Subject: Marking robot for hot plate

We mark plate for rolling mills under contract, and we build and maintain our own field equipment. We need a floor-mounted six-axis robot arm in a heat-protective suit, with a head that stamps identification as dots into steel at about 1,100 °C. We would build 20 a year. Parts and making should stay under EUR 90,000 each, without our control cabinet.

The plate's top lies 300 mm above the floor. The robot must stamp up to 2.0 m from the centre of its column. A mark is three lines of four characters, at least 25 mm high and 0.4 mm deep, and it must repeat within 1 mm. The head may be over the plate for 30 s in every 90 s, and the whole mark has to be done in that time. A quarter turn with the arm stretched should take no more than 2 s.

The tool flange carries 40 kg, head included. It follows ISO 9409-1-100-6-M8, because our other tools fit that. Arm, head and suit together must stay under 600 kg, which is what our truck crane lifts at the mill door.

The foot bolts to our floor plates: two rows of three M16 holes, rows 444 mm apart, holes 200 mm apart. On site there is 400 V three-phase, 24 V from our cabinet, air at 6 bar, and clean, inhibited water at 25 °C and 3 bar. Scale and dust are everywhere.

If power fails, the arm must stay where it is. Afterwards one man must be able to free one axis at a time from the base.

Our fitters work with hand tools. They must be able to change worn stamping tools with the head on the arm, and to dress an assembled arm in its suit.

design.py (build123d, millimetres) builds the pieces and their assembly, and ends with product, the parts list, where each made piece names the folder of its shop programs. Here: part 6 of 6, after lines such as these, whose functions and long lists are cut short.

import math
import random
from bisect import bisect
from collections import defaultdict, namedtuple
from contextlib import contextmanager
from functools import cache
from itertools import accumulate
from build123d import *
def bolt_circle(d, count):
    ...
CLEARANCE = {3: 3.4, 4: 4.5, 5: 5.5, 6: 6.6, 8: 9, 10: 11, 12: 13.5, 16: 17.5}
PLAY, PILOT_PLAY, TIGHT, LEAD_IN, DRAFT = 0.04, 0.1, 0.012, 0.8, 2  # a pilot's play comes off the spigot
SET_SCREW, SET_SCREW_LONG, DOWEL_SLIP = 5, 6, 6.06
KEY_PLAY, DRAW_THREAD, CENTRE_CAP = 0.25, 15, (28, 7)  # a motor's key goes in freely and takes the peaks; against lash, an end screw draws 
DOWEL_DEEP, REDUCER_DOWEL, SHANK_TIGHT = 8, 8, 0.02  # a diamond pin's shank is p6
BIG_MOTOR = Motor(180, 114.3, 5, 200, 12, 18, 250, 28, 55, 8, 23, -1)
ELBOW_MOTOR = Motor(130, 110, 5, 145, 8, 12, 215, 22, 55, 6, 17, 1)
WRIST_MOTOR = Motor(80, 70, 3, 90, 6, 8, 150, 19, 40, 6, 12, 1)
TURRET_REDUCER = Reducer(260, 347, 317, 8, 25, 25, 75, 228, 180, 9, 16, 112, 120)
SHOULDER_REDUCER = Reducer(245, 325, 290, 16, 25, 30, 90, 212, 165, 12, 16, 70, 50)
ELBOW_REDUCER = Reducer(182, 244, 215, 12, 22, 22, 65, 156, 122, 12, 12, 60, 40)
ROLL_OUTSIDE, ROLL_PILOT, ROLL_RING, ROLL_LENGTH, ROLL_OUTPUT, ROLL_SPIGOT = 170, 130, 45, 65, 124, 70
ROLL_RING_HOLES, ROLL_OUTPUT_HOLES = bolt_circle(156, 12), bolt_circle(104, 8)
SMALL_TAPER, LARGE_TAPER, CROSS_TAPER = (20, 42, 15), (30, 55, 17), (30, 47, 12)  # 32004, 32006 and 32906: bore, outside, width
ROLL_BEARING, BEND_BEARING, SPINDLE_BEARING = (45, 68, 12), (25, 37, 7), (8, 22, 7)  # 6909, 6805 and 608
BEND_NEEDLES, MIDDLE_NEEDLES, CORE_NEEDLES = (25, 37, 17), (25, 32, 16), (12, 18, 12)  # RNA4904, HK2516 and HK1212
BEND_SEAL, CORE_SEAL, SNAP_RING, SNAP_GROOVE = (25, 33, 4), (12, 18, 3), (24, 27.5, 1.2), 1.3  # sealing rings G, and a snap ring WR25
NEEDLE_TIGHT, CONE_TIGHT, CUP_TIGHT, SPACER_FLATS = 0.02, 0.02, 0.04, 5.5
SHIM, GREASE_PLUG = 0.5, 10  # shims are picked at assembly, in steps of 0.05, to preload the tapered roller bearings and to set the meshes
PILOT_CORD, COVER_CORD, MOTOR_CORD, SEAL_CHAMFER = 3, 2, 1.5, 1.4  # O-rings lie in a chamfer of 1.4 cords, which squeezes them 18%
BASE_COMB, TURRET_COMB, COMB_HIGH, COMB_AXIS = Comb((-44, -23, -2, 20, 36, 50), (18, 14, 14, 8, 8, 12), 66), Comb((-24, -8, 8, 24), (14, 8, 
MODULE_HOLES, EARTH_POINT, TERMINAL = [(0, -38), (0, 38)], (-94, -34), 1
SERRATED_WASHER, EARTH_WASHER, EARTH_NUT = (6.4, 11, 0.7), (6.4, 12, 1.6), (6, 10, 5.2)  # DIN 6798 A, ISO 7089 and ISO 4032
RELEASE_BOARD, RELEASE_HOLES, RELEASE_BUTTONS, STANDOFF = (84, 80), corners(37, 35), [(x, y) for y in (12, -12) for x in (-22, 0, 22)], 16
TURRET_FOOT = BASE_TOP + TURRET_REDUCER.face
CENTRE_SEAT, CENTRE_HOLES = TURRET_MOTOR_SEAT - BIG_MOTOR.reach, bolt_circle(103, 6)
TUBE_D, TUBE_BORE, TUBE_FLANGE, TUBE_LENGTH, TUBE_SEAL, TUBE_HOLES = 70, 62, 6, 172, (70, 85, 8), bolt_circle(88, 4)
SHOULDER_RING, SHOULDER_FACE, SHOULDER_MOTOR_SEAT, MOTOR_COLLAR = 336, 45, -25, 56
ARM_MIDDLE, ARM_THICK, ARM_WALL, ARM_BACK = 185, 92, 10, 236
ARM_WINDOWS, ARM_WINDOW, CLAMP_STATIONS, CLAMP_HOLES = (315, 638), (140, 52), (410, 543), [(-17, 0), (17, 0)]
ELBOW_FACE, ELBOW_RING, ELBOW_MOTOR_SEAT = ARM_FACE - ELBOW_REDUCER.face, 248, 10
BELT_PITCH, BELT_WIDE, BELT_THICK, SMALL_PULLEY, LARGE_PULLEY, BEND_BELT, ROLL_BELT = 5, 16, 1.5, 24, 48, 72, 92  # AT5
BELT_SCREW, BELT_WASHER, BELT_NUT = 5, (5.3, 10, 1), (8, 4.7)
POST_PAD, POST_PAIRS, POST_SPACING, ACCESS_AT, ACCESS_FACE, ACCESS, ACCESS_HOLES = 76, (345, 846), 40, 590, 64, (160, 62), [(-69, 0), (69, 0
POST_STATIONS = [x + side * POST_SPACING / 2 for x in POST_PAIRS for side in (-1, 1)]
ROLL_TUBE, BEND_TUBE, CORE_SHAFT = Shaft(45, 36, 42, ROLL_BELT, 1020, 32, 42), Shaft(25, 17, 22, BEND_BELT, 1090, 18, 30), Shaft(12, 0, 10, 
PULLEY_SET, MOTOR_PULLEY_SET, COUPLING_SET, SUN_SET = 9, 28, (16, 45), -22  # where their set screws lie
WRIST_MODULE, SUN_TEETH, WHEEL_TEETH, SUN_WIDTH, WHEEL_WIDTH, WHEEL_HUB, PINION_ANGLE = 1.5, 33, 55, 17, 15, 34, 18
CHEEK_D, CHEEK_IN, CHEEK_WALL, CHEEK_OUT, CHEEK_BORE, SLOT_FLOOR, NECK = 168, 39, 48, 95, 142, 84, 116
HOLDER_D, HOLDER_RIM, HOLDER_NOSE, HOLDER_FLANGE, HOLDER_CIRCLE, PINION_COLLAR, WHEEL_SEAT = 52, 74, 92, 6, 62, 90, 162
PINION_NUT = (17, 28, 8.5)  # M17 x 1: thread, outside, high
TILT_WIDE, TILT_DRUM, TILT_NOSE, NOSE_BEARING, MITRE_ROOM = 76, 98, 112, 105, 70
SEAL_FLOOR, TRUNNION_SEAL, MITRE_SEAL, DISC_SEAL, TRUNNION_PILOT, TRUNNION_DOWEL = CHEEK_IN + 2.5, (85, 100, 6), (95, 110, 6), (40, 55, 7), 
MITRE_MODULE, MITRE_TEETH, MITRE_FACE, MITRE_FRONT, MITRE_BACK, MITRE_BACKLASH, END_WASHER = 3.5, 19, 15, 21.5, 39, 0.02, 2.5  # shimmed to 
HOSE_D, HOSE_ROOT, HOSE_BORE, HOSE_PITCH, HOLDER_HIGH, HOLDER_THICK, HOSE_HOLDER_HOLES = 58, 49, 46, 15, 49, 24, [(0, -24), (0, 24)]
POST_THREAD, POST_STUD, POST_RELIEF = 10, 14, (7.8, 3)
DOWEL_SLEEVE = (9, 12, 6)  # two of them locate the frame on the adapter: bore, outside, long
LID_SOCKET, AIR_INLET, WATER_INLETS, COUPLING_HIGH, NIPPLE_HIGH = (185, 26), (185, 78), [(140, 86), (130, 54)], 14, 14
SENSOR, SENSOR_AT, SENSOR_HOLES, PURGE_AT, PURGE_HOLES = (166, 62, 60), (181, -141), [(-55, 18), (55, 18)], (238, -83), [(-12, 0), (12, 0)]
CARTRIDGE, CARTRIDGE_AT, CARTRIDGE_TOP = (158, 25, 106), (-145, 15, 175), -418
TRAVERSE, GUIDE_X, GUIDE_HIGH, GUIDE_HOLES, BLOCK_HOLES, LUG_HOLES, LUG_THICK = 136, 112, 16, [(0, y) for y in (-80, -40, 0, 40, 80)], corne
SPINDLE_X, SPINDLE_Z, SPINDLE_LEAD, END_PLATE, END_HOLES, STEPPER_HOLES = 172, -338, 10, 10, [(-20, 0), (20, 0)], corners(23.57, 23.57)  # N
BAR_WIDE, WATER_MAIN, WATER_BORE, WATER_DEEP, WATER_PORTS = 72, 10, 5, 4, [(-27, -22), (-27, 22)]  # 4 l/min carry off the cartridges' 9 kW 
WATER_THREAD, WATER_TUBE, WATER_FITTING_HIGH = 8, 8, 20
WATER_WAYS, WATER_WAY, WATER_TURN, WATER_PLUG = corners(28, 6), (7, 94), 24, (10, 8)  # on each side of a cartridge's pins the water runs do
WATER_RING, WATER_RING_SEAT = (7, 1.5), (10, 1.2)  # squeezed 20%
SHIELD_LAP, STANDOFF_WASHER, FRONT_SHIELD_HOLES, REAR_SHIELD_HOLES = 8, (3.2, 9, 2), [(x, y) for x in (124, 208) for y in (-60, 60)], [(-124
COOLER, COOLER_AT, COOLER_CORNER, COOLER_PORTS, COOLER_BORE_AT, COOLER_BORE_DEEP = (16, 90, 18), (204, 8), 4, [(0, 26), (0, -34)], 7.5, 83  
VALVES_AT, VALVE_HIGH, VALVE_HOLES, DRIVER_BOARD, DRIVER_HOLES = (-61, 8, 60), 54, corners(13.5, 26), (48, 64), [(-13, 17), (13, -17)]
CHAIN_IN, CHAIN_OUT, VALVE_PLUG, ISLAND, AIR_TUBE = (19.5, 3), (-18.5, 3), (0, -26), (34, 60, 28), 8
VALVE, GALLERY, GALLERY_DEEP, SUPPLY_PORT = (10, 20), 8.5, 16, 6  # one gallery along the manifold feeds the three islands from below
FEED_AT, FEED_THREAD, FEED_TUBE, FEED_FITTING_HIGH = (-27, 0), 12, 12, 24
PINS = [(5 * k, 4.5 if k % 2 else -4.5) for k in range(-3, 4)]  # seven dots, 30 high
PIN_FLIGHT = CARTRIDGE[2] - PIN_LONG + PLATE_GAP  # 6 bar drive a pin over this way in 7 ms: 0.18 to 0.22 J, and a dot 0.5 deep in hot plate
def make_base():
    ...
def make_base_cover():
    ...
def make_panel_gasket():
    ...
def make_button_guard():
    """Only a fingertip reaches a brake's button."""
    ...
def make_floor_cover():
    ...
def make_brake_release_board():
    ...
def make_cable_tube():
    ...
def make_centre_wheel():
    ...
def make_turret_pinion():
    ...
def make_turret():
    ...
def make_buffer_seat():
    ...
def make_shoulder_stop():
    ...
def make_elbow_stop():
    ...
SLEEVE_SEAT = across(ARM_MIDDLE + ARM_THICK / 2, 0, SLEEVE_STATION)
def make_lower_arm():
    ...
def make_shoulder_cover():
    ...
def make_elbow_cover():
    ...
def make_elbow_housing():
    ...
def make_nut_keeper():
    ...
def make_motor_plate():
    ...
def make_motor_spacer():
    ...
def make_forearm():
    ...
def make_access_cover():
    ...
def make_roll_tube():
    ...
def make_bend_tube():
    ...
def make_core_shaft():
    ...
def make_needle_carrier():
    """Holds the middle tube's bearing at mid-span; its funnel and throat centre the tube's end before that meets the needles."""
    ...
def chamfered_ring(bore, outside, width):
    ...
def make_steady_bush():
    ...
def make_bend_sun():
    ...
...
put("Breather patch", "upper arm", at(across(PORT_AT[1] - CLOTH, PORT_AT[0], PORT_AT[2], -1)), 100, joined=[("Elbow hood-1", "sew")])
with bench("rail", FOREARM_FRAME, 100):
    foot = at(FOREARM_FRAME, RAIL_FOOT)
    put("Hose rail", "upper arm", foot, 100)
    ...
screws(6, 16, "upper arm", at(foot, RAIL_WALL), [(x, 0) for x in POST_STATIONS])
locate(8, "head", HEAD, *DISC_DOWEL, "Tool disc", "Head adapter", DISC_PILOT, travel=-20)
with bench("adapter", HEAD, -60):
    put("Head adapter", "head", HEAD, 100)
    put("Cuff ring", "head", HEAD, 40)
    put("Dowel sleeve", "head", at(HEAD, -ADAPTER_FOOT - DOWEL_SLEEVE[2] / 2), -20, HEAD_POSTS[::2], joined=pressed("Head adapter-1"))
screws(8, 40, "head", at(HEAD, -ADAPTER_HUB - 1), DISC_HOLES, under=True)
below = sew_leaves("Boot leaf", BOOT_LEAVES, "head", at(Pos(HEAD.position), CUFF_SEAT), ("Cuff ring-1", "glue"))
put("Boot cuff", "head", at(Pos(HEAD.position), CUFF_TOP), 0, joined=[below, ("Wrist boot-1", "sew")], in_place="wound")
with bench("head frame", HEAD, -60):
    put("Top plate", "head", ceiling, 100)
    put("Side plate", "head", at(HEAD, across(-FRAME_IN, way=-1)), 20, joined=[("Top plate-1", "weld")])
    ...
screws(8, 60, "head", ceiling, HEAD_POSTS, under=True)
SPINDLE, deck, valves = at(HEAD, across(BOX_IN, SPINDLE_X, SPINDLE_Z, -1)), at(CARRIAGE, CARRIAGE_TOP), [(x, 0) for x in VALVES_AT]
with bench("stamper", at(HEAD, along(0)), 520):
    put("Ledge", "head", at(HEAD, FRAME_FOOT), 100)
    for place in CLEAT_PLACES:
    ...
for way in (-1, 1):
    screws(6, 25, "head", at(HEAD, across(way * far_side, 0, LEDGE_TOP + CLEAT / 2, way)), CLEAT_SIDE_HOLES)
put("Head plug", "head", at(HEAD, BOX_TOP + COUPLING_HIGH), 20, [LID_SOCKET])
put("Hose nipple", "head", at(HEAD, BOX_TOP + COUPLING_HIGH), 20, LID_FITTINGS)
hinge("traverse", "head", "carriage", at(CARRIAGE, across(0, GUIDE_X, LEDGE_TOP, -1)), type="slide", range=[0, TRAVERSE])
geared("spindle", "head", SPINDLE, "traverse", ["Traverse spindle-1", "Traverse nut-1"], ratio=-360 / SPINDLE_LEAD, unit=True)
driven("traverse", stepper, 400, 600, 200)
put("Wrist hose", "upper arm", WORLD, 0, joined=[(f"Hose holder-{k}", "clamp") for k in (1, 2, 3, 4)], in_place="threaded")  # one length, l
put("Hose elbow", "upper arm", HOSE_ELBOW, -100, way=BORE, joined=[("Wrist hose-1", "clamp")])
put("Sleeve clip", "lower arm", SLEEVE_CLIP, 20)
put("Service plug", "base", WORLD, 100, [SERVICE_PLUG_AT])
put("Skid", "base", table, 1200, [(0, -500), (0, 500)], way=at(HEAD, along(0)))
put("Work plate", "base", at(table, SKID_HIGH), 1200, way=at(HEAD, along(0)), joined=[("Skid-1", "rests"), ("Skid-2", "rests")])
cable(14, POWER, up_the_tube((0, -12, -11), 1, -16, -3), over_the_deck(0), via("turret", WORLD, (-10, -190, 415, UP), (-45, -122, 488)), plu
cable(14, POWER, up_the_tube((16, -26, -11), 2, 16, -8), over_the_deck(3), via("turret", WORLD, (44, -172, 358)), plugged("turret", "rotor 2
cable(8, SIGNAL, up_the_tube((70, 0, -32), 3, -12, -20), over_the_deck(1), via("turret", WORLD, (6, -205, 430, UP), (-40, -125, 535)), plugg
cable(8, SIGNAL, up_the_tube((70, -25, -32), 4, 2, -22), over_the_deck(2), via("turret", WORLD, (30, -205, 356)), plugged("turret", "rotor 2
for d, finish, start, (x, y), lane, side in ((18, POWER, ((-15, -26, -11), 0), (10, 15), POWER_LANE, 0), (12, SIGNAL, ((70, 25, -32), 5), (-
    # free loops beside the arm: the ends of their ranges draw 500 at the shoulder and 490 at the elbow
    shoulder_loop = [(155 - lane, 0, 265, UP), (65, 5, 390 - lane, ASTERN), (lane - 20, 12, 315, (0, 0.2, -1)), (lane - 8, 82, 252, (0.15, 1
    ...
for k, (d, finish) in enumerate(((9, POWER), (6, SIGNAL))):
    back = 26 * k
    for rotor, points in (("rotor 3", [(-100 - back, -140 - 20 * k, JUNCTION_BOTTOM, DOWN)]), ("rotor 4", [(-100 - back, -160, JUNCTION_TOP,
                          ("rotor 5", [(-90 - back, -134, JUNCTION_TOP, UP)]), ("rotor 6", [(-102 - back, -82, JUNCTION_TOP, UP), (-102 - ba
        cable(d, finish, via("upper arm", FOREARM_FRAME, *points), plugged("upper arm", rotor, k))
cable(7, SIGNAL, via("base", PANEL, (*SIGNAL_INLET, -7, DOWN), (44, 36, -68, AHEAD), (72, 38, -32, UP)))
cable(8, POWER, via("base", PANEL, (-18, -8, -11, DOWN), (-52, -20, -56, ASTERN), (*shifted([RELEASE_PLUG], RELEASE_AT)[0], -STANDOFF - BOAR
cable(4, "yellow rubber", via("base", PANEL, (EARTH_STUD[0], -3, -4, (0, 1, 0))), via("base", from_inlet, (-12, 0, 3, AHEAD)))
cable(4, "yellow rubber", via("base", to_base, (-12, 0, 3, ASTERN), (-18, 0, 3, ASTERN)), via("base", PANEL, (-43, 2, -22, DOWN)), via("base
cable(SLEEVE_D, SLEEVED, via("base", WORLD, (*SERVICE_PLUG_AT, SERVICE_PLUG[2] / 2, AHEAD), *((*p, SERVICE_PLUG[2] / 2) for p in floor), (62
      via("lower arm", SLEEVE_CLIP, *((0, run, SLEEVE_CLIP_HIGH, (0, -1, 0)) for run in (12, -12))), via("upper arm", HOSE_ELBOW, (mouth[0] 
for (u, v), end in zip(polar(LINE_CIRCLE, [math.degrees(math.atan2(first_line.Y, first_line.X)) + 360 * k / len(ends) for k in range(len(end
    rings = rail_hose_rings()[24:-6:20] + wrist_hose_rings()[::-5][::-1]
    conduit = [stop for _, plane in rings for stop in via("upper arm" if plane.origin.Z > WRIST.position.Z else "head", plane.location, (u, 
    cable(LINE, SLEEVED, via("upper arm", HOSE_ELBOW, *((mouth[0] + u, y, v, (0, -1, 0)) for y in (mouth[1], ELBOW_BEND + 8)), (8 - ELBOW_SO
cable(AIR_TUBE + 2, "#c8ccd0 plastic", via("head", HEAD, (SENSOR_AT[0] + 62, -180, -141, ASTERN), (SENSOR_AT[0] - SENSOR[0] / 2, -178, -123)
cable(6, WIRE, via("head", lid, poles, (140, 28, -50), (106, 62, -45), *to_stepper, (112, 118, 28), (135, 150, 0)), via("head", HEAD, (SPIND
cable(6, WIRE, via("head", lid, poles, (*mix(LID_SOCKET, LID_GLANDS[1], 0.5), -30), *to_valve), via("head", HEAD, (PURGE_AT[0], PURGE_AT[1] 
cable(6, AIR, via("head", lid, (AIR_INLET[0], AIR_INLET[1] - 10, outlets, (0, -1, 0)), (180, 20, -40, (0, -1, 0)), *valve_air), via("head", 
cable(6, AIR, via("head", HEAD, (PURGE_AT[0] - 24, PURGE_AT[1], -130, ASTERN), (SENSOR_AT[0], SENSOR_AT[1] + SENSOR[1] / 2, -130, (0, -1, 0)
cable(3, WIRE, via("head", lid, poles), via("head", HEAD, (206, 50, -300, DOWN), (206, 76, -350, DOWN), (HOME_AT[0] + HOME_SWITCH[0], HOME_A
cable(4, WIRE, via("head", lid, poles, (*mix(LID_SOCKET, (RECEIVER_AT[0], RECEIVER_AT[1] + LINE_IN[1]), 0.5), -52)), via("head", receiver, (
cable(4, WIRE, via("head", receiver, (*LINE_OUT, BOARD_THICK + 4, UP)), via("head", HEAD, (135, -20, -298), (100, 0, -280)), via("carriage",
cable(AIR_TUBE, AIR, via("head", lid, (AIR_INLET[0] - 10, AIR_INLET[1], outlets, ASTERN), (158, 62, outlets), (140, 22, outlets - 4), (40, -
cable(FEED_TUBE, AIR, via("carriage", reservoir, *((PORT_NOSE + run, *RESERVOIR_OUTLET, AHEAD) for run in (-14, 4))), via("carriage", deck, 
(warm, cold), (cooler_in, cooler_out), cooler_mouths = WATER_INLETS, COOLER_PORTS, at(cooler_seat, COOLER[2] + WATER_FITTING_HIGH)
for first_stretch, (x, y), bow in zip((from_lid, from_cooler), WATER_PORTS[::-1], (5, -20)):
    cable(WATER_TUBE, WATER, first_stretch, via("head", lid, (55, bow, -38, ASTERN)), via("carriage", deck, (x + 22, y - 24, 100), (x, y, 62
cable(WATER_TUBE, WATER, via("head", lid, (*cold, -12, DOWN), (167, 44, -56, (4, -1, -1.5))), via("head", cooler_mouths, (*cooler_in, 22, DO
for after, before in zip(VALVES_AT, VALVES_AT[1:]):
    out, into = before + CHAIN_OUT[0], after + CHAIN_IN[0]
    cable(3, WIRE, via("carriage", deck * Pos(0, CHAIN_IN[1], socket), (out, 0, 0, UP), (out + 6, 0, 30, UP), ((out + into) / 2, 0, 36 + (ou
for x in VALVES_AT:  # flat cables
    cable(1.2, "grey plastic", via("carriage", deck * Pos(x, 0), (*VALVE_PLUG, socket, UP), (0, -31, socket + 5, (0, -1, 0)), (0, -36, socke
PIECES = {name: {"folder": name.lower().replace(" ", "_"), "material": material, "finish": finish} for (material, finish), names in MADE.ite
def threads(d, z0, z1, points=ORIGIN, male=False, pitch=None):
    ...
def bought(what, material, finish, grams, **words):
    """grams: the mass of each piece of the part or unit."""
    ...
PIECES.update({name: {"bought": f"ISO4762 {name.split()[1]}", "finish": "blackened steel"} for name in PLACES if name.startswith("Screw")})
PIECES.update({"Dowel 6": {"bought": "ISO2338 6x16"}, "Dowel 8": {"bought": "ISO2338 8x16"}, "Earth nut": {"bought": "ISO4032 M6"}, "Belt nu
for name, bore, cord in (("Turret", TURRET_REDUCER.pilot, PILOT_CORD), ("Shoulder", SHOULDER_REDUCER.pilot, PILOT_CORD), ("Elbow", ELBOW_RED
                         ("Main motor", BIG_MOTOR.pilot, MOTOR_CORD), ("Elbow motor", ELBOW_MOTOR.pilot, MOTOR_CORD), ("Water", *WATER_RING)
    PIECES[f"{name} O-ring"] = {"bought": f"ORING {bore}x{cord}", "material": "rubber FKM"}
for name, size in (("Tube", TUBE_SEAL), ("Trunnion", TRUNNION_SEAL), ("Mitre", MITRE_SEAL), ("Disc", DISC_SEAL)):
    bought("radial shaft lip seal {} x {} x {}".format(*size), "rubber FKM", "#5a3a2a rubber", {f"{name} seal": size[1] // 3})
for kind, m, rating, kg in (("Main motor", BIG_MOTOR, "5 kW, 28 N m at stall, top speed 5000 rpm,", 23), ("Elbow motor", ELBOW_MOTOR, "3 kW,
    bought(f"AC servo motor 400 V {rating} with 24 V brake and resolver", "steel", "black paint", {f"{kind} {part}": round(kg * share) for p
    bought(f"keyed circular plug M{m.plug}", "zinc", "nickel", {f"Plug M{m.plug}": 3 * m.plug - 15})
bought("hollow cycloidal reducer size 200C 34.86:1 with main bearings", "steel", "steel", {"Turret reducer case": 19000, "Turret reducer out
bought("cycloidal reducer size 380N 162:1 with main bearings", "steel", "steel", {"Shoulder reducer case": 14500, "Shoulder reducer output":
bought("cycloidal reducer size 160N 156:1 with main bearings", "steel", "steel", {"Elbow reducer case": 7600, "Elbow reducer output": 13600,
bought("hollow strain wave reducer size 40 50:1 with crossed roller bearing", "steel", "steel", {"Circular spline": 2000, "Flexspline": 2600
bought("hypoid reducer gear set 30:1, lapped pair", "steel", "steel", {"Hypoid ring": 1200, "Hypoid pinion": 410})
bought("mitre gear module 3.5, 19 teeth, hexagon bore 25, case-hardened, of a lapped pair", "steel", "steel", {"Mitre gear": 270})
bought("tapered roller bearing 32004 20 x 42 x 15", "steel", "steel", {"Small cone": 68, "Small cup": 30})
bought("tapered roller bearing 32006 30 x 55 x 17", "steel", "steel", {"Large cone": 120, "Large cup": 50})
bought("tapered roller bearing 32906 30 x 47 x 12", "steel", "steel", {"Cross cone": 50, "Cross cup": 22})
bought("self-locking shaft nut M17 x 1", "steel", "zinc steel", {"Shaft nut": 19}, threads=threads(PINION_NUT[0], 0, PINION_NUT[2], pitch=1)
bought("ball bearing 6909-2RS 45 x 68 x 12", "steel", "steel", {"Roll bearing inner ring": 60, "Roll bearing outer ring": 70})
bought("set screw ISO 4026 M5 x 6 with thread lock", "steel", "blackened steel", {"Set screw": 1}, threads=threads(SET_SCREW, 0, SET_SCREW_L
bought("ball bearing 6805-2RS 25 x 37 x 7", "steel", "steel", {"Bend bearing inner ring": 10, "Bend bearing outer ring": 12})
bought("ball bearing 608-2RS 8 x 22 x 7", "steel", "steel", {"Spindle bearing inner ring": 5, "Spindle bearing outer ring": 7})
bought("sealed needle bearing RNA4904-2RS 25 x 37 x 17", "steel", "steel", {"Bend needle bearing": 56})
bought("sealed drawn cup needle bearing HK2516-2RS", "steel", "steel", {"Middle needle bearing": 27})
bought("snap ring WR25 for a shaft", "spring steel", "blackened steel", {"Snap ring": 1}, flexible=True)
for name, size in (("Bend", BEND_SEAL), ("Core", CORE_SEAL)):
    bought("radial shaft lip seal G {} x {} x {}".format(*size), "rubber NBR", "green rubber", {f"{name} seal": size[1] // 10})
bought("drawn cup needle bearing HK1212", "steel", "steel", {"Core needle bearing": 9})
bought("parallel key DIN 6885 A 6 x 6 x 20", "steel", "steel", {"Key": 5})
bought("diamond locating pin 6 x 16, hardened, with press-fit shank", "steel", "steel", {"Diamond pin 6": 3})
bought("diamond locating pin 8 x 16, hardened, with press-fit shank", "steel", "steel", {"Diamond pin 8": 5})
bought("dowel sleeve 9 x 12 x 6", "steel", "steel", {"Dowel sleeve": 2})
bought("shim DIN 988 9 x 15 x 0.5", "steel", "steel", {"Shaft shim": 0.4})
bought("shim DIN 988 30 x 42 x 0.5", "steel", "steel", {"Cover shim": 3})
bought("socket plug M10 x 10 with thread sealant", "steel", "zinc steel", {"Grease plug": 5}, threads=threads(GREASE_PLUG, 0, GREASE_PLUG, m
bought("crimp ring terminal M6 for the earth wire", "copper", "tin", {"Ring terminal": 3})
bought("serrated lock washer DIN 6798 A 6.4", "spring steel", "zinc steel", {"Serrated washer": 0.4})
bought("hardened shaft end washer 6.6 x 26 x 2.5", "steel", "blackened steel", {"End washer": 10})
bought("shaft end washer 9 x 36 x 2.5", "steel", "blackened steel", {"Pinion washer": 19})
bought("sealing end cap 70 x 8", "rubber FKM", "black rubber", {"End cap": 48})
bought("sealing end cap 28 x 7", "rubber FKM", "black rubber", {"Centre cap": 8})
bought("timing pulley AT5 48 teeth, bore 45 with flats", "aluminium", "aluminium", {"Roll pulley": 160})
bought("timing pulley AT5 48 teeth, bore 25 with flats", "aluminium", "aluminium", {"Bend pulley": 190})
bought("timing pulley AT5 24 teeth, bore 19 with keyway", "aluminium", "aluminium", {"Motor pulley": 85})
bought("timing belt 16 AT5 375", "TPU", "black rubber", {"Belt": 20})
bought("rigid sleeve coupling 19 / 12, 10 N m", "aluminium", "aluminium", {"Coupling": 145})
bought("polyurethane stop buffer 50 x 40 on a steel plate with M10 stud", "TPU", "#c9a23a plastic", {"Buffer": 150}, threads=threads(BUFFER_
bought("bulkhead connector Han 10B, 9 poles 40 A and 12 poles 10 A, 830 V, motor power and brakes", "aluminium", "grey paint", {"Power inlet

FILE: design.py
bought("circular bulkhead connector M25, 12 poles, resolver data", "zinc", "nickel", {"Signal inlet": 60}, threads=threads(25, 0, -10, male=True, pitch=1.5))
bought("lock nut M25 x 1.5", "brass", "nickel", {"Lock nut M25": 14}, threads=threads(25, 0, 6, pitch=1.5))
BULKHEAD, UNION = threads(20, 0, -12, male=True, pitch=1.5) + threads(25, COUPLING_HIGH - 8, COUPLING_HIGH, male=True, pitch=1), threads(25, -6, 0, pitch=1)
bought("self-sealing bulkhead coupling M20 x 1.5 for 8 tube", "brass", "brass", {"Lid fitting": 70}, threads=BULKHEAD)
bought("self-sealing hose end with union nut", "brass", "brass", {"Hose nipple": 35}, threads=UNION)
bought("keyed circular bulkhead socket M20 x 1.5, 19 poles 5 A", "brass", "brass", {"Lid socket": 50}, threads=BULKHEAD)
bought("keyed circular plug, 19 poles 5 A", "brass", "brass", {"Head plug": 35}, threads=UNION)
bought("push-in air distributor 8, two outlets and a bleed silencer", "brass", "nickel", {"Air distributor": 40})
bought("strain relief grommet 12 for 6 cable", "silicone", "black rubber", {"Lid gland": 1})
bought("push-in water fitting M8 for 8 tube, with sealing ring", "stainless steel 316", "stainless steel", {"Water fitting": 14}, threads=threads(WATER_THREAD, 0, -7, male=True))
bought("push-in air fitting M12 for 12 tube, with sealing ring", "brass", "nickel", {"Feed fitting": 30}, threads=threads(FEED_THREAD, 0, -9, male=True))
bought("socket plug M10 x 10 with thread sealant", "steel", "zinc steel", {"Gallery plug": 5}, threads=threads(GREASE_PLUG, 0, GREASE_PLUG, male=True))
bought("socket plug M10 x 8 with thread sealant for 250 C", "stainless steel 316", "stainless steel", {"Water plug": 4}, threads=threads(WATER_PLUG[0], 0, WATER_PLUG[1], male=True))
bought("air reservoir 0.2 l 16 bar with two feet and push-in ports", "aluminium", "aluminium", {"Air reservoir": 160})
bought("lock nut M20 x 1.5", "brass", "brass", {"Lock nut M20": 12}, threads=threads(20, 0, 6, pitch=1.5))
bought("push-in air fitting M5 for 8 tube", "brass", "brass", {"Purge nozzle": 10}, threads=threads(5, 0, -5, male=True))
bought("resolver measurement module 24 V, six channels, with backup battery", "ABS", "grey plastic", {"Measurement module": 320})
bought("push button cap with plunger", "silicone", "black rubber", {"Button cap": 1})
bought("hexagon spacer M3 x 16", "brass", "nickel", {"Board spacer": 3}, threads=threads(3, 0, STANDOFF))
bought("harness clamp for 18 and 12 cables", "PA6", "black plastic", {"Harness clamp": 40}, threads=threads(6, 0, -CLIP_THREAD, CLAMP_HOLES))
bought("split cable clamp with rubber inserts for six cables", "PA6", "black plastic", {"Base comb": 150})
bought("split cable clamp with rubber inserts for four cables", "PA6", "black plastic", {"Turret comb": 100})
bought("push-in edge bush for a tube of 62 bore", "PA6", "black plastic", {"Edge bush": 11})
bought("harness junction box with plugs for four motors", "PA6", "grey plastic", {"Junction box": 650})
bought("hinged conduit clip size 48 with rib and latch", "PA6", "black plastic", {"Hose holder": 95}, threads=threads(6, 0, CLIP_THREAD, HOSE_HOLDER_HOLES))
bought("hinged conduit elbow size 48 with locking clip", "PA6", "black plastic", {"Hose elbow": 130})
bought("hinged hose clip 44 with rubber lining and M6 stud", "steel", "zinc steel", {"Sleeve clip": 70}, threads=threads(6, 0, -10, male=True))
bought("multi-coupling plug for 24 V, data, air and two water lines", "aluminium", "grey paint", {"Service plug": 700})
bought("corrugated conduit size 48 in a close aluminized glass sleeve", "TPU", "aluminium", {"Wrist hose": 700}, flexible=True)  # HOSE_D includes the sleeve
bought("laser distance sensor 24 V 3 W in an air-purged housing", "aluminium", "aluminium", {"Laser sensor": 900}, threads=threads(5, 0, -10, SENSOR_HOLES))
bought("solenoid purge valve 24 V 5 W", "aluminium", "aluminium", {"Purge valve": 450}, threads=threads(5, 0, -10, PURGE_HOLES))
bought("miniature linear guide size 15, 200 long", "steel", "steel", {"Guide rail": 210, "Guide block": 90})
bought("stepper motor NEMA 23 24 V 2.8 A with ball screw 12 x 10", "steel", "steel", {"Traverse motor": 800, "Traverse spindle": 420, "Traverse nut": 130})
bought("valve island, seven fast 3/2 cartridge valves 100 l/min 24 V 2 W", "aluminium", "aluminium", {"Valve island": 240})
bought("ceramic washer 3.2 x 9 x 2", "ceramic", "white plastic", {"Ceramic washer": 0.3})
bought("inductive proximity switch 24 V, 5 mm, 17 x 17 x 32, for 85 C", "PBT-GF30", "orange plastic", {"Home switch": 20})
bought("steel plate to be stamped", "steel", "#6f747e paint", {"Work plate": 128600}, prop=True)
bought("skid beam of the plate table", "steel", "black paint", {"Skid": 37000}, prop=True)
for name, r in (("Turret", TURRET_REDUCER), ("Shoulder", SHOULDER_REDUCER), ("Elbow", ELBOW_REDUCER)):
    PIECES[f"{name} reducer output"]["threads"] = threads(r.out_thread, r.face, r.face - 28, bolt_circle(r.out_circle, r.out_screws))
PIECES["Turret reducer output"]["threads"] += threads(5, TURRET_REDUCER.face + 5, TURRET_REDUCER.face - 7, TUBE_HOLES)
for name, tapped_holes in {
    "Turret reducer input": threads(8, TURRET_FOOT - CENTRE_SEAT, TURRET_FOOT - CENTRE_SEAT + 16, CENTRE_HOLES),
    "Main motor rotor": threads(8, BIG_MOTOR.reach - 0.5, BIG_MOTOR.reach - 20),
    "Elbow motor rotor": threads(6, ELBOW_MOTOR.reach - 0.5, ELBOW_MOTOR.reach - 20),
    "Flexspline": threads(8, ROLL_LENGTH, ROLL_LENGTH - 18, ROLL_OUTPUT_HOLES),
    "Hypoid pinion": threads(PINION_NUT[0], WHEEL_SEAT + WHEEL_HUB - 2, WHEEL_SEAT + WHEEL_HUB + PINION_NUT[2] + 2, male=True, pitch=1),
    "Measurement module": threads(4, 0, -10, MODULE_HOLES),
    "Valve island": threads(3, VALVE_HIGH, VALVE_HIGH - 8, DRIVER_HOLES),
    "Guide block": threads(3, GUIDE_HIGH, GUIDE_HIGH - 5, BLOCK_HOLES),
    "Traverse motor": threads(4, 0, -8, STEPPER_HOLES),
    "Rail post": threads(POST_THREAD, -POST_RELIEF[1], -POST_STUD, male=True),
    "Forearm": threads(POST_THREAD, POST_PAD, POST_PAD - POST_STUD - 3, [(x, 0) for x in POST_STATIONS]),
    "Lower arm": [{**threads(POST_THREAD, 0, 0)[0], "from": point(at(SLEEVE_SEAT)), "to": point(at(SLEEVE_SEAT, -ARM_WALL))}],
}.items():
    PIECES[name]["threads"] = tapped_holes
for name, d, seats in (
    ("Roll pulley", pulley_d(LARGE_PULLEY), [(PULLEY_SET, ROLL_TUBE.flats)]),
    ("Bend pulley", pulley_d(LARGE_PULLEY), [(PULLEY_SET, BEND_TUBE.flats)]),
    ("Motor pulley", pulley_d(SMALL_PULLEY), [(MOTOR_PULLEY_SET, WRIST_MOTOR.shaft)]),
    ("Coupling", 40, zip(COUPLING_SET, (WRIST_MOTOR.shaft, CORE_SHAFT.flats))),
):
    PIECES[name]["threads"] = [{**threads(SET_SCREW, 0, 0)[0], "from": [-round(d / 2, 1), 0, z], "to": [-width / 2, 0, z]} for z, width in seats]

TOLERANCES = defaultdict(lambda: {"features": []})
for name, place, zone in LOCATED:
    TOLERANCES[name]["features"].append({"at": point(PLACES[name][0].inverse() * place), "position": zone})


def copies_of(name, shape):
    return [place * shape for place in PLACES[name]]


if __name__ == "__main__":
    assembly = Compound(children=[
        *copies_of("Turret", make_turret()),  # Turret
        *copies_of("Centre wheel", make_centre_wheel()),  # Centre wheel
        *copies_of("Base", make_base()),  # Base
        *copies_of("Floor cover", make_floor_cover()),  # Floor cover
        *copies_of("Cable tube", make_cable_tube()),  # Cable tube
        *copies_of("Turret pinion", make_turret_pinion()),  # Turret pinion
        *copies_of("Shoulder stop", make_shoulder_stop()),  # Shoulder stop
        *copies_of("Buffer seat", make_buffer_seat()),  # Buffer seat
        *copies_of("Lower arm", make_lower_arm()),  # Lower arm
        *copies_of("Elbow housing", make_elbow_housing()),  # Elbow housing
        *copies_of("Elbow stop", make_elbow_stop()),  # Elbow stop
        *copies_of("Shoulder cover", make_shoulder_cover()),  # Shoulder cover
        *copies_of("Elbow cover", make_elbow_cover()),  # Elbow cover
        *copies_of("Roll tube", make_roll_tube()),  # Roll tube
        *copies_of("Needle carrier", make_needle_carrier()),  # Needle carrier
        *copies_of("Forearm", make_forearm()),  # Forearm
        *copies_of("Gear case", make_gear_case()),  # Gear case
        *copies_of("Bend tube", make_bend_tube()),  # Bend tube
        *copies_of("Bearing retainer", make_bearing_retainer()),  # Bearing retainer
        *copies_of("Bend sun", make_bend_sun()),  # Bend sun
        *copies_of("Access cover", make_access_cover()),  # Access cover
        *copies_of("Motor plate", make_motor_plate()),  # Motor plate
        *copies_of("Nut keeper", make_nut_keeper()),  # Nut keeper
        *copies_of("Core shaft", make_core_shaft()),  # Core shaft
        *copies_of("Steady bush", make_steady_bush()),  # Steady bush
        *copies_of("Flange sun", make_flange_sun()),  # Flange sun
        *copies_of("Motor spacer", make_motor_spacer()),  # Motor spacer
        *copies_of("Wrist fork", make_wrist_fork()),  # Wrist fork
        *copies_of("Pinion holder", make_pinion_holder()),  # Pinion holder
        *copies_of("Pinion shim", make_pinion_shim()),  # Pinion shim
        *copies_of("Ring shim", make_ring_shim()),  # Ring shim
        *copies_of("Wrist wheel", make_wrist_wheel()),  # Wrist wheel
        *copies_of("Tilt housing", make_tilt_housing()),  # Tilt housing
        *copies_of("Tool disc", make_tool_disc()),  # Tool disc
        *copies_of("Cross shaft", make_cross_shaft()),  # Cross shaft
        *copies_of("Bearing hub", make_bearing_hub()),  # Bearing hub
        *copies_of("Trunnion", make_trunnion()),  # Trunnion
        *copies_of("Cheek cover", make_cheek_cover()),  # Cheek cover
        *copies_of("Base cover", make_base_cover()),  # Base cover
        *copies_of("Button guard", make_button_guard()),  # Button guard
        *copies_of("Panel gasket", make_panel_gasket()),  # Panel gasket
        *copies_of("Brake release board", make_brake_release_board()),  # Brake release board
        *copies_of("Rail post", make_rail_post()),  # Rail post
        *copies_of("Base skirt", make_base_skirt()),  # Base skirt
        *copies_of("Shoulder jacket", make_shoulder_jacket()),  # Shoulder jacket
        *copies_of("Elbow hood", make_elbow_hood()),  # Elbow hood
        *copies_of("Forearm sleeve", make_forearm_sleeve()),  # Forearm sleeve
        *copies_of("Wrist boot", make_wrist_boot()),  # Wrist boot
        *copies_of("Suit strap", make_suit_strap()),  # Suit strap
        *copies_of("Foot band", make_foot_band()),  # Foot band
        *copies_of("Waist band", make_waist_band()),  # Waist band
        *copies_of("Sleeve band", make_sleeve_band()),  # Sleeve band
        *copies_of("Gusset leaf", make_gusset_leaf()),  # Gusset leaf
        *copies_of("Hood band", make_hood_band()),  # Hood band
        *copies_of("Breather patch", make_breather_patch()),  # Breather patch
        *copies_of("Hose rail", make_hose_rail()),  # Hose rail
        *copies_of("Hose bracket", make_hose_bracket()),  # Hose bracket
        *copies_of("Holder shim", make_holder_shim()),  # Holder shim
        *copies_of("Head adapter", make_head_adapter()),  # Head adapter
        *copies_of("Boot leaf", make_boot_leaf()),  # Boot leaf
        *copies_of("Boot cuff", make_boot_cuff()),  # Boot cuff
        *copies_of("Cuff ring", make_cuff_ring()),  # Cuff ring
        *copies_of("Top plate", make_top_plate()),  # Top plate
        *copies_of("Side plate", make_side_plate()),  # Side plate
        *copies_of("Flag lug", make_flag_lug()),  # Flag lug
        *copies_of("Hose arm", make_hose_arm()),  # Hose arm
        *copies_of("Head post", make_head_post()),  # Head post
        *copies_of("Sensor flag", make_sensor_flag()),  # Sensor flag
        *copies_of("Sensor bracket", make_sensor_bracket()),  # Sensor bracket
        *copies_of("Ledge", make_ledge()),  # Ledge
        *copies_of("Cooling block", make_cooling_block()),  # Cooling block
        *copies_of("Cleat", make_cleat()),  # Cleat
        *copies_of("Carriage lug", make_carriage_lug()),  # Carriage lug
        *copies_of("Stepper shield", make_stepper_shield()),  # Stepper shield
        *copies_of("Stepper plate", make_stepper_plate()),  # Stepper plate
        *copies_of("Nut bracket", make_nut_bracket()),  # Nut bracket
        *copies_of("Spindle plate", make_spindle_plate()),  # Spindle plate
        *copies_of("Manifold", make_manifold()),  # Manifold
        *copies_of("Braze sheet", make_braze_sheet()),  # Braze sheet
        *copies_of("Channel plate", make_channel_plate()),  # Channel plate
        *copies_of("Cartridge gasket", make_cartridge_gasket()),  # Cartridge gasket
        *copies_of("Island gasket", make_island_gasket()),  # Island gasket
        *copies_of("Pin cartridge", make_pin_cartridge()),  # Pin cartridge
        *copies_of("Pin spring", make_pin_spring()),  # Pin spring
        *copies_of("Stamping pin", make_stamping_pin()),  # Stamping pin
        *copies_of("Valve driver board", make_valve_driver_board()),  # Valve driver board

        *copies_of("Box front", make_box_front()),  # Box front
        *copies_of("Box back", make_box_back()),  # Box back
        *copies_of("Box lid", make_box_lid()),  # Box lid
        *copies_of("Hood lid", make_hood_lid()),  # Hood lid
        *copies_of("Lid strap", make_lid_strap()),  # Lid strap
        *copies_of("Heat shield", make_heat_shield()),  # Heat shield
        *copies_of("Front shield", make_front_shield()),  # Front shield
        *copies_of("Rear shield", make_rear_shield()),  # Rear shield
        *copies_of("Line receiver board", make_line_receiver_board()),  # Line receiver board
        *copies_of("Tube seal", lip_seal(*TUBE_SEAL)),  # Tube seal
        *copies_of("Turret O-ring", o_ring(TURRET_REDUCER.pilot, PILOT_CORD)),  # Turret O-ring
        *copies_of("Turret reducer case", reducer_case(TURRET_REDUCER)),  # Turret reducer case
        *copies_of("Turret reducer output", reducer_output(TURRET_REDUCER, TUBE_D + PLAY)),  # Turret reducer output
        *copies_of("Turret reducer input", turret_reducer_input()),  # Turret reducer input
        *copies_of("Ring terminal", ring_terminal()),  # Ring terminal
        *copies_of("Edge bush", edge_bush()),  # Edge bush
        *copies_of("Base comb", cable_comb(BASE_COMB)),  # Base comb
        *copies_of("Turret comb", cable_comb(TURRET_COMB)),  # Turret comb
        *copies_of("Grease plug", set_screw(GREASE_PLUG, GREASE_PLUG)),  # Grease plug
        *copies_of("Main motor O-ring", o_ring(BIG_MOTOR.pilot, MOTOR_CORD)),  # Main motor O-ring
        *copies_of("Main motor stator", motor_stator(BIG_MOTOR)),  # Main motor stator
        *copies_of("Main motor rotor", motor_rotor(BIG_MOTOR)),  # Main motor rotor
        *copies_of("Main motor brake", motor_brake(BIG_MOTOR)),  # Main motor brake
        *copies_of("Main motor resolver", motor_resolver(BIG_MOTOR)),  # Main motor resolver
        *copies_of("Pinion washer", sleeve(CLEARANCE[8], 36, END_WASHER)),  # Pinion washer
        *copies_of("Plug M23", motor_plug(BIG_MOTOR)),  # Plug M23
        *copies_of("Shoulder O-ring", o_ring(SHOULDER_REDUCER.pilot, PILOT_CORD)),  # Shoulder O-ring
        *copies_of("Shoulder reducer case", reducer_case(SHOULDER_REDUCER)),  # Shoulder reducer case
        *copies_of("Shoulder reducer output", reducer_output(SHOULDER_REDUCER)),  # Shoulder reducer output
        *copies_of("Shoulder reducer input", reducer_input(SHOULDER_REDUCER, BIG_MOTOR, SHOULDER_FACE - SHOULDER_MOTOR_SEAT)),  # Shoulder reducer input
        *copies_of("Buffer", stop_buffer()),  # Buffer
        *copies_of("Harness clamp", harness_clamp()),  # Harness clamp
        *copies_of("Elbow O-ring", o_ring(ELBOW_REDUCER.pilot, PILOT_CORD)),  # Elbow O-ring
        *copies_of("Elbow reducer case", reducer_case(ELBOW_REDUCER)),  # Elbow reducer case
        *copies_of("Elbow reducer output", reducer_output(ELBOW_REDUCER)),  # Elbow reducer output
        *copies_of("Elbow reducer input", reducer_input(ELBOW_REDUCER, ELBOW_MOTOR, ELBOW_FACE - ELBOW_MOTOR_SEAT)),  # Elbow reducer input
        *copies_of("Junction box", junction_box()),  # Junction box
        *copies_of("Elbow motor O-ring", o_ring(ELBOW_MOTOR.pilot, MOTOR_CORD)),  # Elbow motor O-ring
        *copies_of("Elbow motor stator", motor_stator(ELBOW_MOTOR)),  # Elbow motor stator
        *copies_of("Elbow motor rotor", motor_rotor(ELBOW_MOTOR)),  # Elbow motor rotor
        *copies_of("Elbow motor brake", motor_brake(ELBOW_MOTOR)),  # Elbow motor brake
        *copies_of("Elbow motor resolver", motor_resolver(ELBOW_MOTOR)),  # Elbow motor resolver
        *copies_of("Plug M17", motor_plug(ELBOW_MOTOR)),  # Plug M17
        *copies_of("Roll bearing inner ring", ball_ring(*ROLL_BEARING, outer=False)),  # Roll bearing inner ring
        *copies_of("Roll bearing outer ring", ball_ring(*ROLL_BEARING, outer=True)),  # Roll bearing outer ring
        *copies_of("Bend needle bearing", needle_bearing(*BEND_NEEDLES)),  # Bend needle bearing
        *copies_of("Middle needle bearing", needle_bearing(*MIDDLE_NEEDLES)),  # Middle needle bearing
        *copies_of("Bend seal", sealing_ring(*BEND_SEAL)),  # Bend seal
        *copies_of("Core seal", sealing_ring(*CORE_SEAL)),  # Core seal
        *copies_of("Snap ring", snap_ring()),  # Snap ring
        *copies_of("Circular spline", roll_reducer_case()),  # Circular spline
        *copies_of("Flexspline", roll_reducer_output()),  # Flexspline
        *copies_of("Wave generator", wave_generator()),  # Wave generator
        *copies_of("Bend bearing inner ring", ball_ring(*BEND_BEARING, outer=False)),  # Bend bearing inner ring
        *copies_of("Bend bearing outer ring", ball_ring(*BEND_BEARING, outer=True)),  # Bend bearing outer ring
        *copies_of("Set screw", set_screw(SET_SCREW, SET_SCREW_LONG)),  # Set screw
        *copies_of("Roll pulley", shaft_pulley(ROLL_TUBE)),  # Roll pulley
        *copies_of("Belt", toothed_belt()),  # Belt
        *copies_of("Bend pulley", shaft_pulley(BEND_TUBE)),  # Bend pulley
        *copies_of("Dowel 6", dowel(6)),  # Dowel 6
        *copies_of("Dowel 8", dowel(REDUCER_DOWEL)),  # Dowel 8
        *copies_of("Centre cap", sleeve(0, *CENTRE_CAP)),  # Centre cap
        *copies_of("Diamond pin 6", diamond_pin(6)),  # Diamond pin 6
        *copies_of("Diamond pin 8", diamond_pin(8)),  # Diamond pin 8
        *copies_of("Core needle bearing", needle_bearing(*CORE_NEEDLES)),  # Core needle bearing
        *copies_of("End washer", sleeve(CLEARANCE[6], 26, END_WASHER)),  # End washer
        *copies_of("Wrist motor stator", motor_stator(WRIST_MOTOR)),  # Wrist motor stator
        *copies_of("Wrist motor rotor", motor_rotor(WRIST_MOTOR)),  # Wrist motor rotor
        *copies_of("Wrist motor brake", motor_brake(WRIST_MOTOR)),  # Wrist motor brake
        *copies_of("Wrist motor resolver", motor_resolver(WRIST_MOTOR)),  # Wrist motor resolver
        *copies_of("Coupling", shaft_coupling()),  # Coupling
        *copies_of("Plug M12", motor_plug(WRIST_MOTOR)),  # Plug M12
        *copies_of("Motor pulley", motor_pulley()),  # Motor pulley
        *copies_of("Washer M5", sleeve(*BELT_WASHER)),  # Washer M5
        *copies_of("Belt nut", hex_nut(BELT_SCREW, *BELT_NUT)),  # Belt nut
        *copies_of("Hypoid pinion", hypoid_pinion()),  # Hypoid pinion
        *copies_of("Small cone", taper_cone(*SMALL_TAPER)),  # Small cone
        *copies_of("Small cup", taper_cup(*SMALL_TAPER)),  # Small cup
        *copies_of("Key", parallel_key()),  # Key
        *copies_of("Shaft nut", shaft_nut()),  # Shaft nut
        *copies_of("Shaft shim", sleeve(9, 15, SHIM)),  # Shaft shim
        *copies_of("Large cone", taper_cone(*LARGE_TAPER)),  # Large cone
        *copies_of("Large cup", taper_cup(*LARGE_TAPER)),  # Large cup
        *copies_of("Cross cone", taper_cone(*CROSS_TAPER)),  # Cross cone
        *copies_of("Cross cup", taper_cup(*CROSS_TAPER)),  # Cross cup
        *copies_of("Disc seal", lip_seal(*DISC_SEAL)),  # Disc seal
        *copies_of("Mitre gear", mitre_gear()),  # Mitre gear
        *copies_of("End cap", sleeve(0, MITRE_ROOM, 8)),  # End cap
        *copies_of("Hypoid ring", hypoid_ring()),  # Hypoid ring
        *copies_of("Mitre seal", lip_seal(*MITRE_SEAL)),  # Mitre seal
        *copies_of("Trunnion seal", lip_seal(*TRUNNION_SEAL)),  # Trunnion seal
        *copies_of("Cover shim", sleeve(30, SMALL_TAPER[1] - 0.2, SHIM)),  # Cover shim
        *copies_of("Cheek O-ring", o_ring(CHEEK_BORE, COVER_CORD)),  # Cheek O-ring
        *copies_of("Power inlet", power_inlet()),  # Power inlet
        *copies_of("Signal inlet", fitting(25, 30, 7, 26, 10)),  # Signal inlet
        *copies_of("Lock nut M25", hex_nut(25, 30, 6)),  # Lock nut M25
        *copies_of("Earth nut", hex_nut(*EARTH_NUT)),  # Earth nut
        *copies_of("Serrated washer", serrated_washer()),  # Serrated washer
        *copies_of("Washer M6", sleeve(*EARTH_WASHER)),  # Washer M6
        *copies_of("Measurement module", measurement_module()),  # Measurement module
        *copies_of("Button cap", button_cap()),  # Button cap
        *copies_of("Board spacer", hex_nut(3, SPACER_FLATS, STANDOFF)),  # Board spacer
        *copies_of("Hose holder", hose_holder()),  # Hose holder
        *copies_of("Dowel sleeve", chamfered_ring(DOWEL_SLEEVE[0], DOWEL_SLEEVE[1] + NEEDLE_TIGHT, DOWEL_SLEEVE[2])),  # Dowel sleeve
        *copies_of("Purge nozzle", fitting(5, 14, 2.5, 20, 5)),  # Purge nozzle
        *copies_of("Laser sensor", laser_sensor()),  # Laser sensor
        *copies_of("Purge valve", purge_valve()),  # Purge valve
        *copies_of("Guide rail", guide_rail()),  # Guide rail
        *copies_of("Guide block", guide_block()),  # Guide block
        *copies_of("Home switch", home_switch()),  # Home switch
        *copies_of("Traverse motor", traverse_motor()),  # Traverse motor
        *copies_of("Traverse spindle", traverse_spindle()),  # Traverse spindle
        *copies_of("Traverse nut", traverse_nut()),  # Traverse nut
        *copies_of("Spindle bearing inner ring", ball_ring(*SPINDLE_BEARING, outer=False)),  # Spindle bearing inner ring
        *copies_of("Spindle bearing outer ring", ball_ring(*SPINDLE_BEARING, outer=True)),  # Spindle bearing outer ring
        *copies_of("Valve island", valve_island()),  # Valve island
        *copies_of("Lid fitting", fitting(20, 27, AIR_TUBE, COUPLING_HIGH, 12)),  # Lid fitting
        *copies_of("Hose nipple", line_end(AIR_TUBE - 2)),  # Hose nipple
        *copies_of("Lid socket", fitting(20, 27, AIR_TUBE, COUPLING_HIGH, 12)),  # Lid socket
        *copies_of("Head plug", line_end(0)),  # Head plug
        *copies_of("Air distributor", air_distributor()),  # Air distributor
        *copies_of("Lid gland", lid_gland()),  # Lid gland
        *copies_of("Water fitting", fitting(WATER_THREAD, 14, WATER_BORE, WATER_FITTING_HIGH, 7)),  # Water fitting
        *copies_of("Water plug", set_screw(*WATER_PLUG)),  # Water plug
        *copies_of("Water O-ring", o_ring(*WATER_RING)),  # Water O-ring
        *copies_of("Feed fitting", fitting(FEED_THREAD, 19, GALLERY, FEED_FITTING_HIGH, 9)),  # Feed fitting
        *copies_of("Gallery plug", set_screw(GREASE_PLUG, GREASE_PLUG)),  # Gallery plug
        *copies_of("Ceramic washer", sleeve(*STANDOFF_WASHER)),  # Ceramic washer
        *copies_of("Air reservoir", air_reservoir()),  # Air reservoir
        *copies_of("Lock nut M20", hex_nut(20, 24, 6)),  # Lock nut M20
        *copies_of("Hose elbow", hose_elbow()),  # Hose elbow
        *copies_of("Wrist hose", corrugated_hose(rail_hose_rings() + wrist_hose_rings())),  # Wrist hose
        *copies_of("Sleeve clip", sleeve_clip()),  # Sleeve clip
        *copies_of("Service plug", service_plug()),  # Service plug
        *copies_of("Skid", skid(SKID_HIGH)),  # Skid
        *copies_of("Work plate", work_plate()),  # Work plate
        *copies_of("Screw M3x8", cap_screw(3, 8)),  # Screw M3x8
        *copies_of("Screw M3x8 with thread lock", cap_screw(3, 8)),  # Screw M3x8 with thread lock
        *copies_of("Screw M3x10 with thread lock", cap_screw(3, 10)),  # Screw M3x10 with thread lock
        *copies_of("Screw M3x12 with thread lock", cap_screw(3, 12)),  # Screw M3x12 with thread lock
        *copies_of("Screw M3x20", cap_screw(3, 20)),  # Screw M3x20
        *copies_of("Screw M3x25 with thread lock", cap_screw(3, 25)),  # Screw M3x25 with thread lock
        *copies_of("Screw M3x35 with thread lock", cap_screw(3, 35)),  # Screw M3x35 with thread lock
        *copies_of("Screw M4x8", cap_screw(4, 8)),  # Screw M4x8
        *copies_of("Screw M4x8 with thread lock", cap_screw(4, 8)),  # Screw M4x8 with thread lock
        *copies_of("Screw M4x10 with thread lock", cap_screw(4, 10)),  # Screw M4x10 with thread lock
        *copies_of("Screw M4x12", cap_screw(4, 12)),  # Screw M4x12
        *copies_of("Screw M4x12 with thread lock", cap_screw(4, 12)),  # Screw M4x12 with thread lock
        *copies_of("Screw M4x16 with thread lock", cap_screw(4, 16)),  # Screw M4x16 with thread lock
        *copies_of("Screw M5x8 with thread lock", cap_screw(5, 8)),  # Screw M5x8 with thread lock
        *copies_of("Screw M5x10", cap_screw(5, 10)),  # Screw M5x10
        *copies_of("Screw M5x10 with thread lock", cap_screw(5, 10)),  # Screw M5x10 with thread lock
        *copies_of("Screw M5x16", cap_screw(5, 16)),  # Screw M5x16
        *copies_of("Screw M5x16 with thread lock", cap_screw(5, 16)),  # Screw M5x16 with thread lock
        *copies_of("Screw M5x18 with thread lock", cap_screw(5, 18)),  # Screw M5x18 with thread lock
        *copies_of("Screw M5x20 with thread lock", cap_screw(5, 20)),  # Screw M5x20 with thread lock
        *copies_of("Screw M5x25 with thread lock", cap_screw(5, 25)),  # Screw M5x25 with thread lock
        *copies_of("Screw M5x30 with thread lock", cap_screw(5, 30)),  # Screw M5x30 with thread lock
        *copies_of("Screw M5x50 with thread lock", cap_screw(5, 50)),  # Screw M5x50 with thread lock
        *copies_of("Screw M6x12", cap_screw(6, 12)),  # Screw M6x12
        *copies_of("Screw M6x12 with thread lock", cap_screw(6, 12)),  # Screw M6x12 with thread lock
        *copies_of("Screw M6x16 with thread lock", cap_screw(6, 16)),  # Screw M6x16 with thread lock
        *copies_of("Screw M6x20 with thread lock", cap_screw(6, 20)),  # Screw M6x20 with thread lock
        *copies_of("Screw M6x25", cap_screw(6, 25)),  # Screw M6x25
        *copies_of("Screw M6x25 with thread lock", cap_screw(6, 25)),  # Screw M6x25 with thread lock
        *copies_of("Screw M6x50 with thread lock", cap_screw(6, 50)),  # Screw M6x50 with thread lock
        *copies_of("Screw M6x60 with thread lock", cap_screw(6, 60)),  # Screw M6x60 with thread lock
        *copies_of("Screw M6x65", cap_screw(6, 65)),  # Screw M6x65
        *copies_of("Screw M6x65 with thread lock", cap_screw(6, 65)),  # Screw M6x65 with thread lock
        *copies_of("Screw M8x16 with thread lock", cap_screw(8, 16)),  # Screw M8x16 with thread lock
        *copies_of("Screw M8x20 with thread lock", cap_screw(8, 20)),  # Screw M8x20 with thread lock
        *copies_of("Screw M8x25 with thread lock", cap_screw(8, 25)),  # Screw M8x25 with thread lock
        *copies_of("Screw M8x30 with thread lock", cap_screw(8, 30)),  # Screw M8x30 with thread lock
        *copies_of("Screw M8x40 with thread lock", cap_screw(8, 40)),  # Screw M8x40 with thread lock
        *copies_of("Screw M8x55 with thread lock", cap_screw(8, 55)),  # Screw M8x55 with thread lock
        *copies_of("Screw M8x60 with thread lock", cap_screw(8, 60)),  # Screw M8x60 with thread lock
        *copies_of("Screw M10x40", cap_screw(10, 40)),  # Screw M10x40
        *copies_of("Screw M12x30", cap_screw(12, 30)),  # Screw M12x30
        *copies_of("Screw M12x40", cap_screw(12, 40)),  # Screw M12x40
        *copies_of("Screw M12x45", cap_screw(12, 45)),  # Screw M12x45
        *copies_of("Screw M12x65", cap_screw(12, 65)),  # Screw M12x65
        *copies_of("Screw M12x70", cap_screw(12, 70)),  # Screw M12x70
        *copies_of("Screw M16x50", cap_screw(16, 50)),  # Screw M16x50
    ])

    product = {
        "name": "Six-axis stamping robot in a heat suit",
        "yearly": 20,
        "pieces": PIECES,

        "bodies": dict(BODIES),
        "joins": JOINS,
        "joints": JOINTS,
        "couples": COUPLES,
        "drives": DRIVES,
        "springs": SPRINGS,
        "tolerances": dict(TOLERANCES),
        "slings": [["Shoulder jacket-1", "turret", "lower arm"], ["Elbow hood-1", "lower arm", "upper arm"], ["Wrist boot-1", "upper arm", "head"], ["Wrist hose-1", "upper arm", "head"]],
        "tools": [{"on": "Tool disc-1", "at": point(HEAD), "payload_kg": 40}],  # the head's 27 kg are part of this load, not on top of it
        # Rails, all from the cabinet, whose two-channel stop button opens the drives' contactors and drops the brakes:
        #   motors 400 V three-phase from six drives, 21 A (52 for a second) on axes 1 and 2, 9 (23) on 3, 2 (6) on 4 to 6, by the power inlet; earth to the stud, the base and each motor
        #   brakes 24 V 4 A, both poles switched by the cabinet, by the power inlet, the brake release board's six fuses and the motors' power cables;
        #   the board's buttons, one an axis, are live only while the cabinet's service key is turned
        #   resolvers from the measurement module, 24 V 0.3 A and data by the signal inlet
        #   motors 1 and 2 have their own 14 power and 8 resolver cables; motors 3 to 6 share an 18 and a 12 trunk to the junction box
        #   head 24 V 5 A, RS-422 data, air at 6 bar and inhibited cooling water by the service plug, fire sleeve and conduit: the line receiver, three driver boards with seven valves each,
        #   the stepper from its drive in the cabinet with its home switch, the purge valve, and the laser sensor to an analogue input
        "cables": CABLES,
        "order": ORDER[0],
        "show": [
            {"move": {"axis 1": 35, "axis 2": -20, "axis 3": -8, "axis 4": 25, "axis 5": -15, "axis 6": 35}, "seconds": 1.5},
            {"move": {"axis 1": 0, "axis 2": -4, "axis 3": -3, "axis 4": 0, "axis 5": 7, "axis 6": 0}, "seconds": 1.5},
            {"move": {"axis 2": 0, "axis 3": 0, "axis 5": 0}, "seconds": 0.6},
            *[move for column in range(1, 5) for move in (
                {"move": {f"pin {n}": PIN_FLIGHT for n in range(1, len(SPRINGS) + 1) if column % 3 == 1 or n % 3 == 1}, "seconds": 0.12},
                {"move": {f"pin {n}": 0 for n in range(1, len(SPRINGS) + 1)}, "seconds": 0.12},
                {"move": {"traverse": column * TRAVERSE / 4}, "seconds": 0.25})],
            {"move": {"traverse": 0}, "seconds": 0.7},
        ],
        "spec": {
            "grams": 482000,  # 435 kg of arm, and an estimate of 47 for head, suit and dress pack
            "flows": [{"of": "air", "bar": 6, "in": point(at(deck, Pos(*port), 3)), "out": point(CARRIAGE * Pos(*pin, CARTRIDGE_TOP + 2)), "bore": 2} for port, _, pin in air_channels()[:: len(PINS)]]
            + [{"of": "water", "bar": 3, "in": point(at(deck, Pos(*WATER_PORTS[0]), -14)), "out": point(at(deck, Pos(*WATER_PORTS[1]), -14)), "bore": 3.5}]
            + [{"of": "water", "bar": 3, "in": point(cooler_seat * Pos(*cooler_in, COOLER[2] / 2)), "out": point(cooler_seat * Pos(*cooler_out, COOLER[2] / 2)), "bore": WATER_BORE}],
        },
        "stands": False,
        "mounted": ["Base-1", "Skid-1", "Skid-2"],
    }
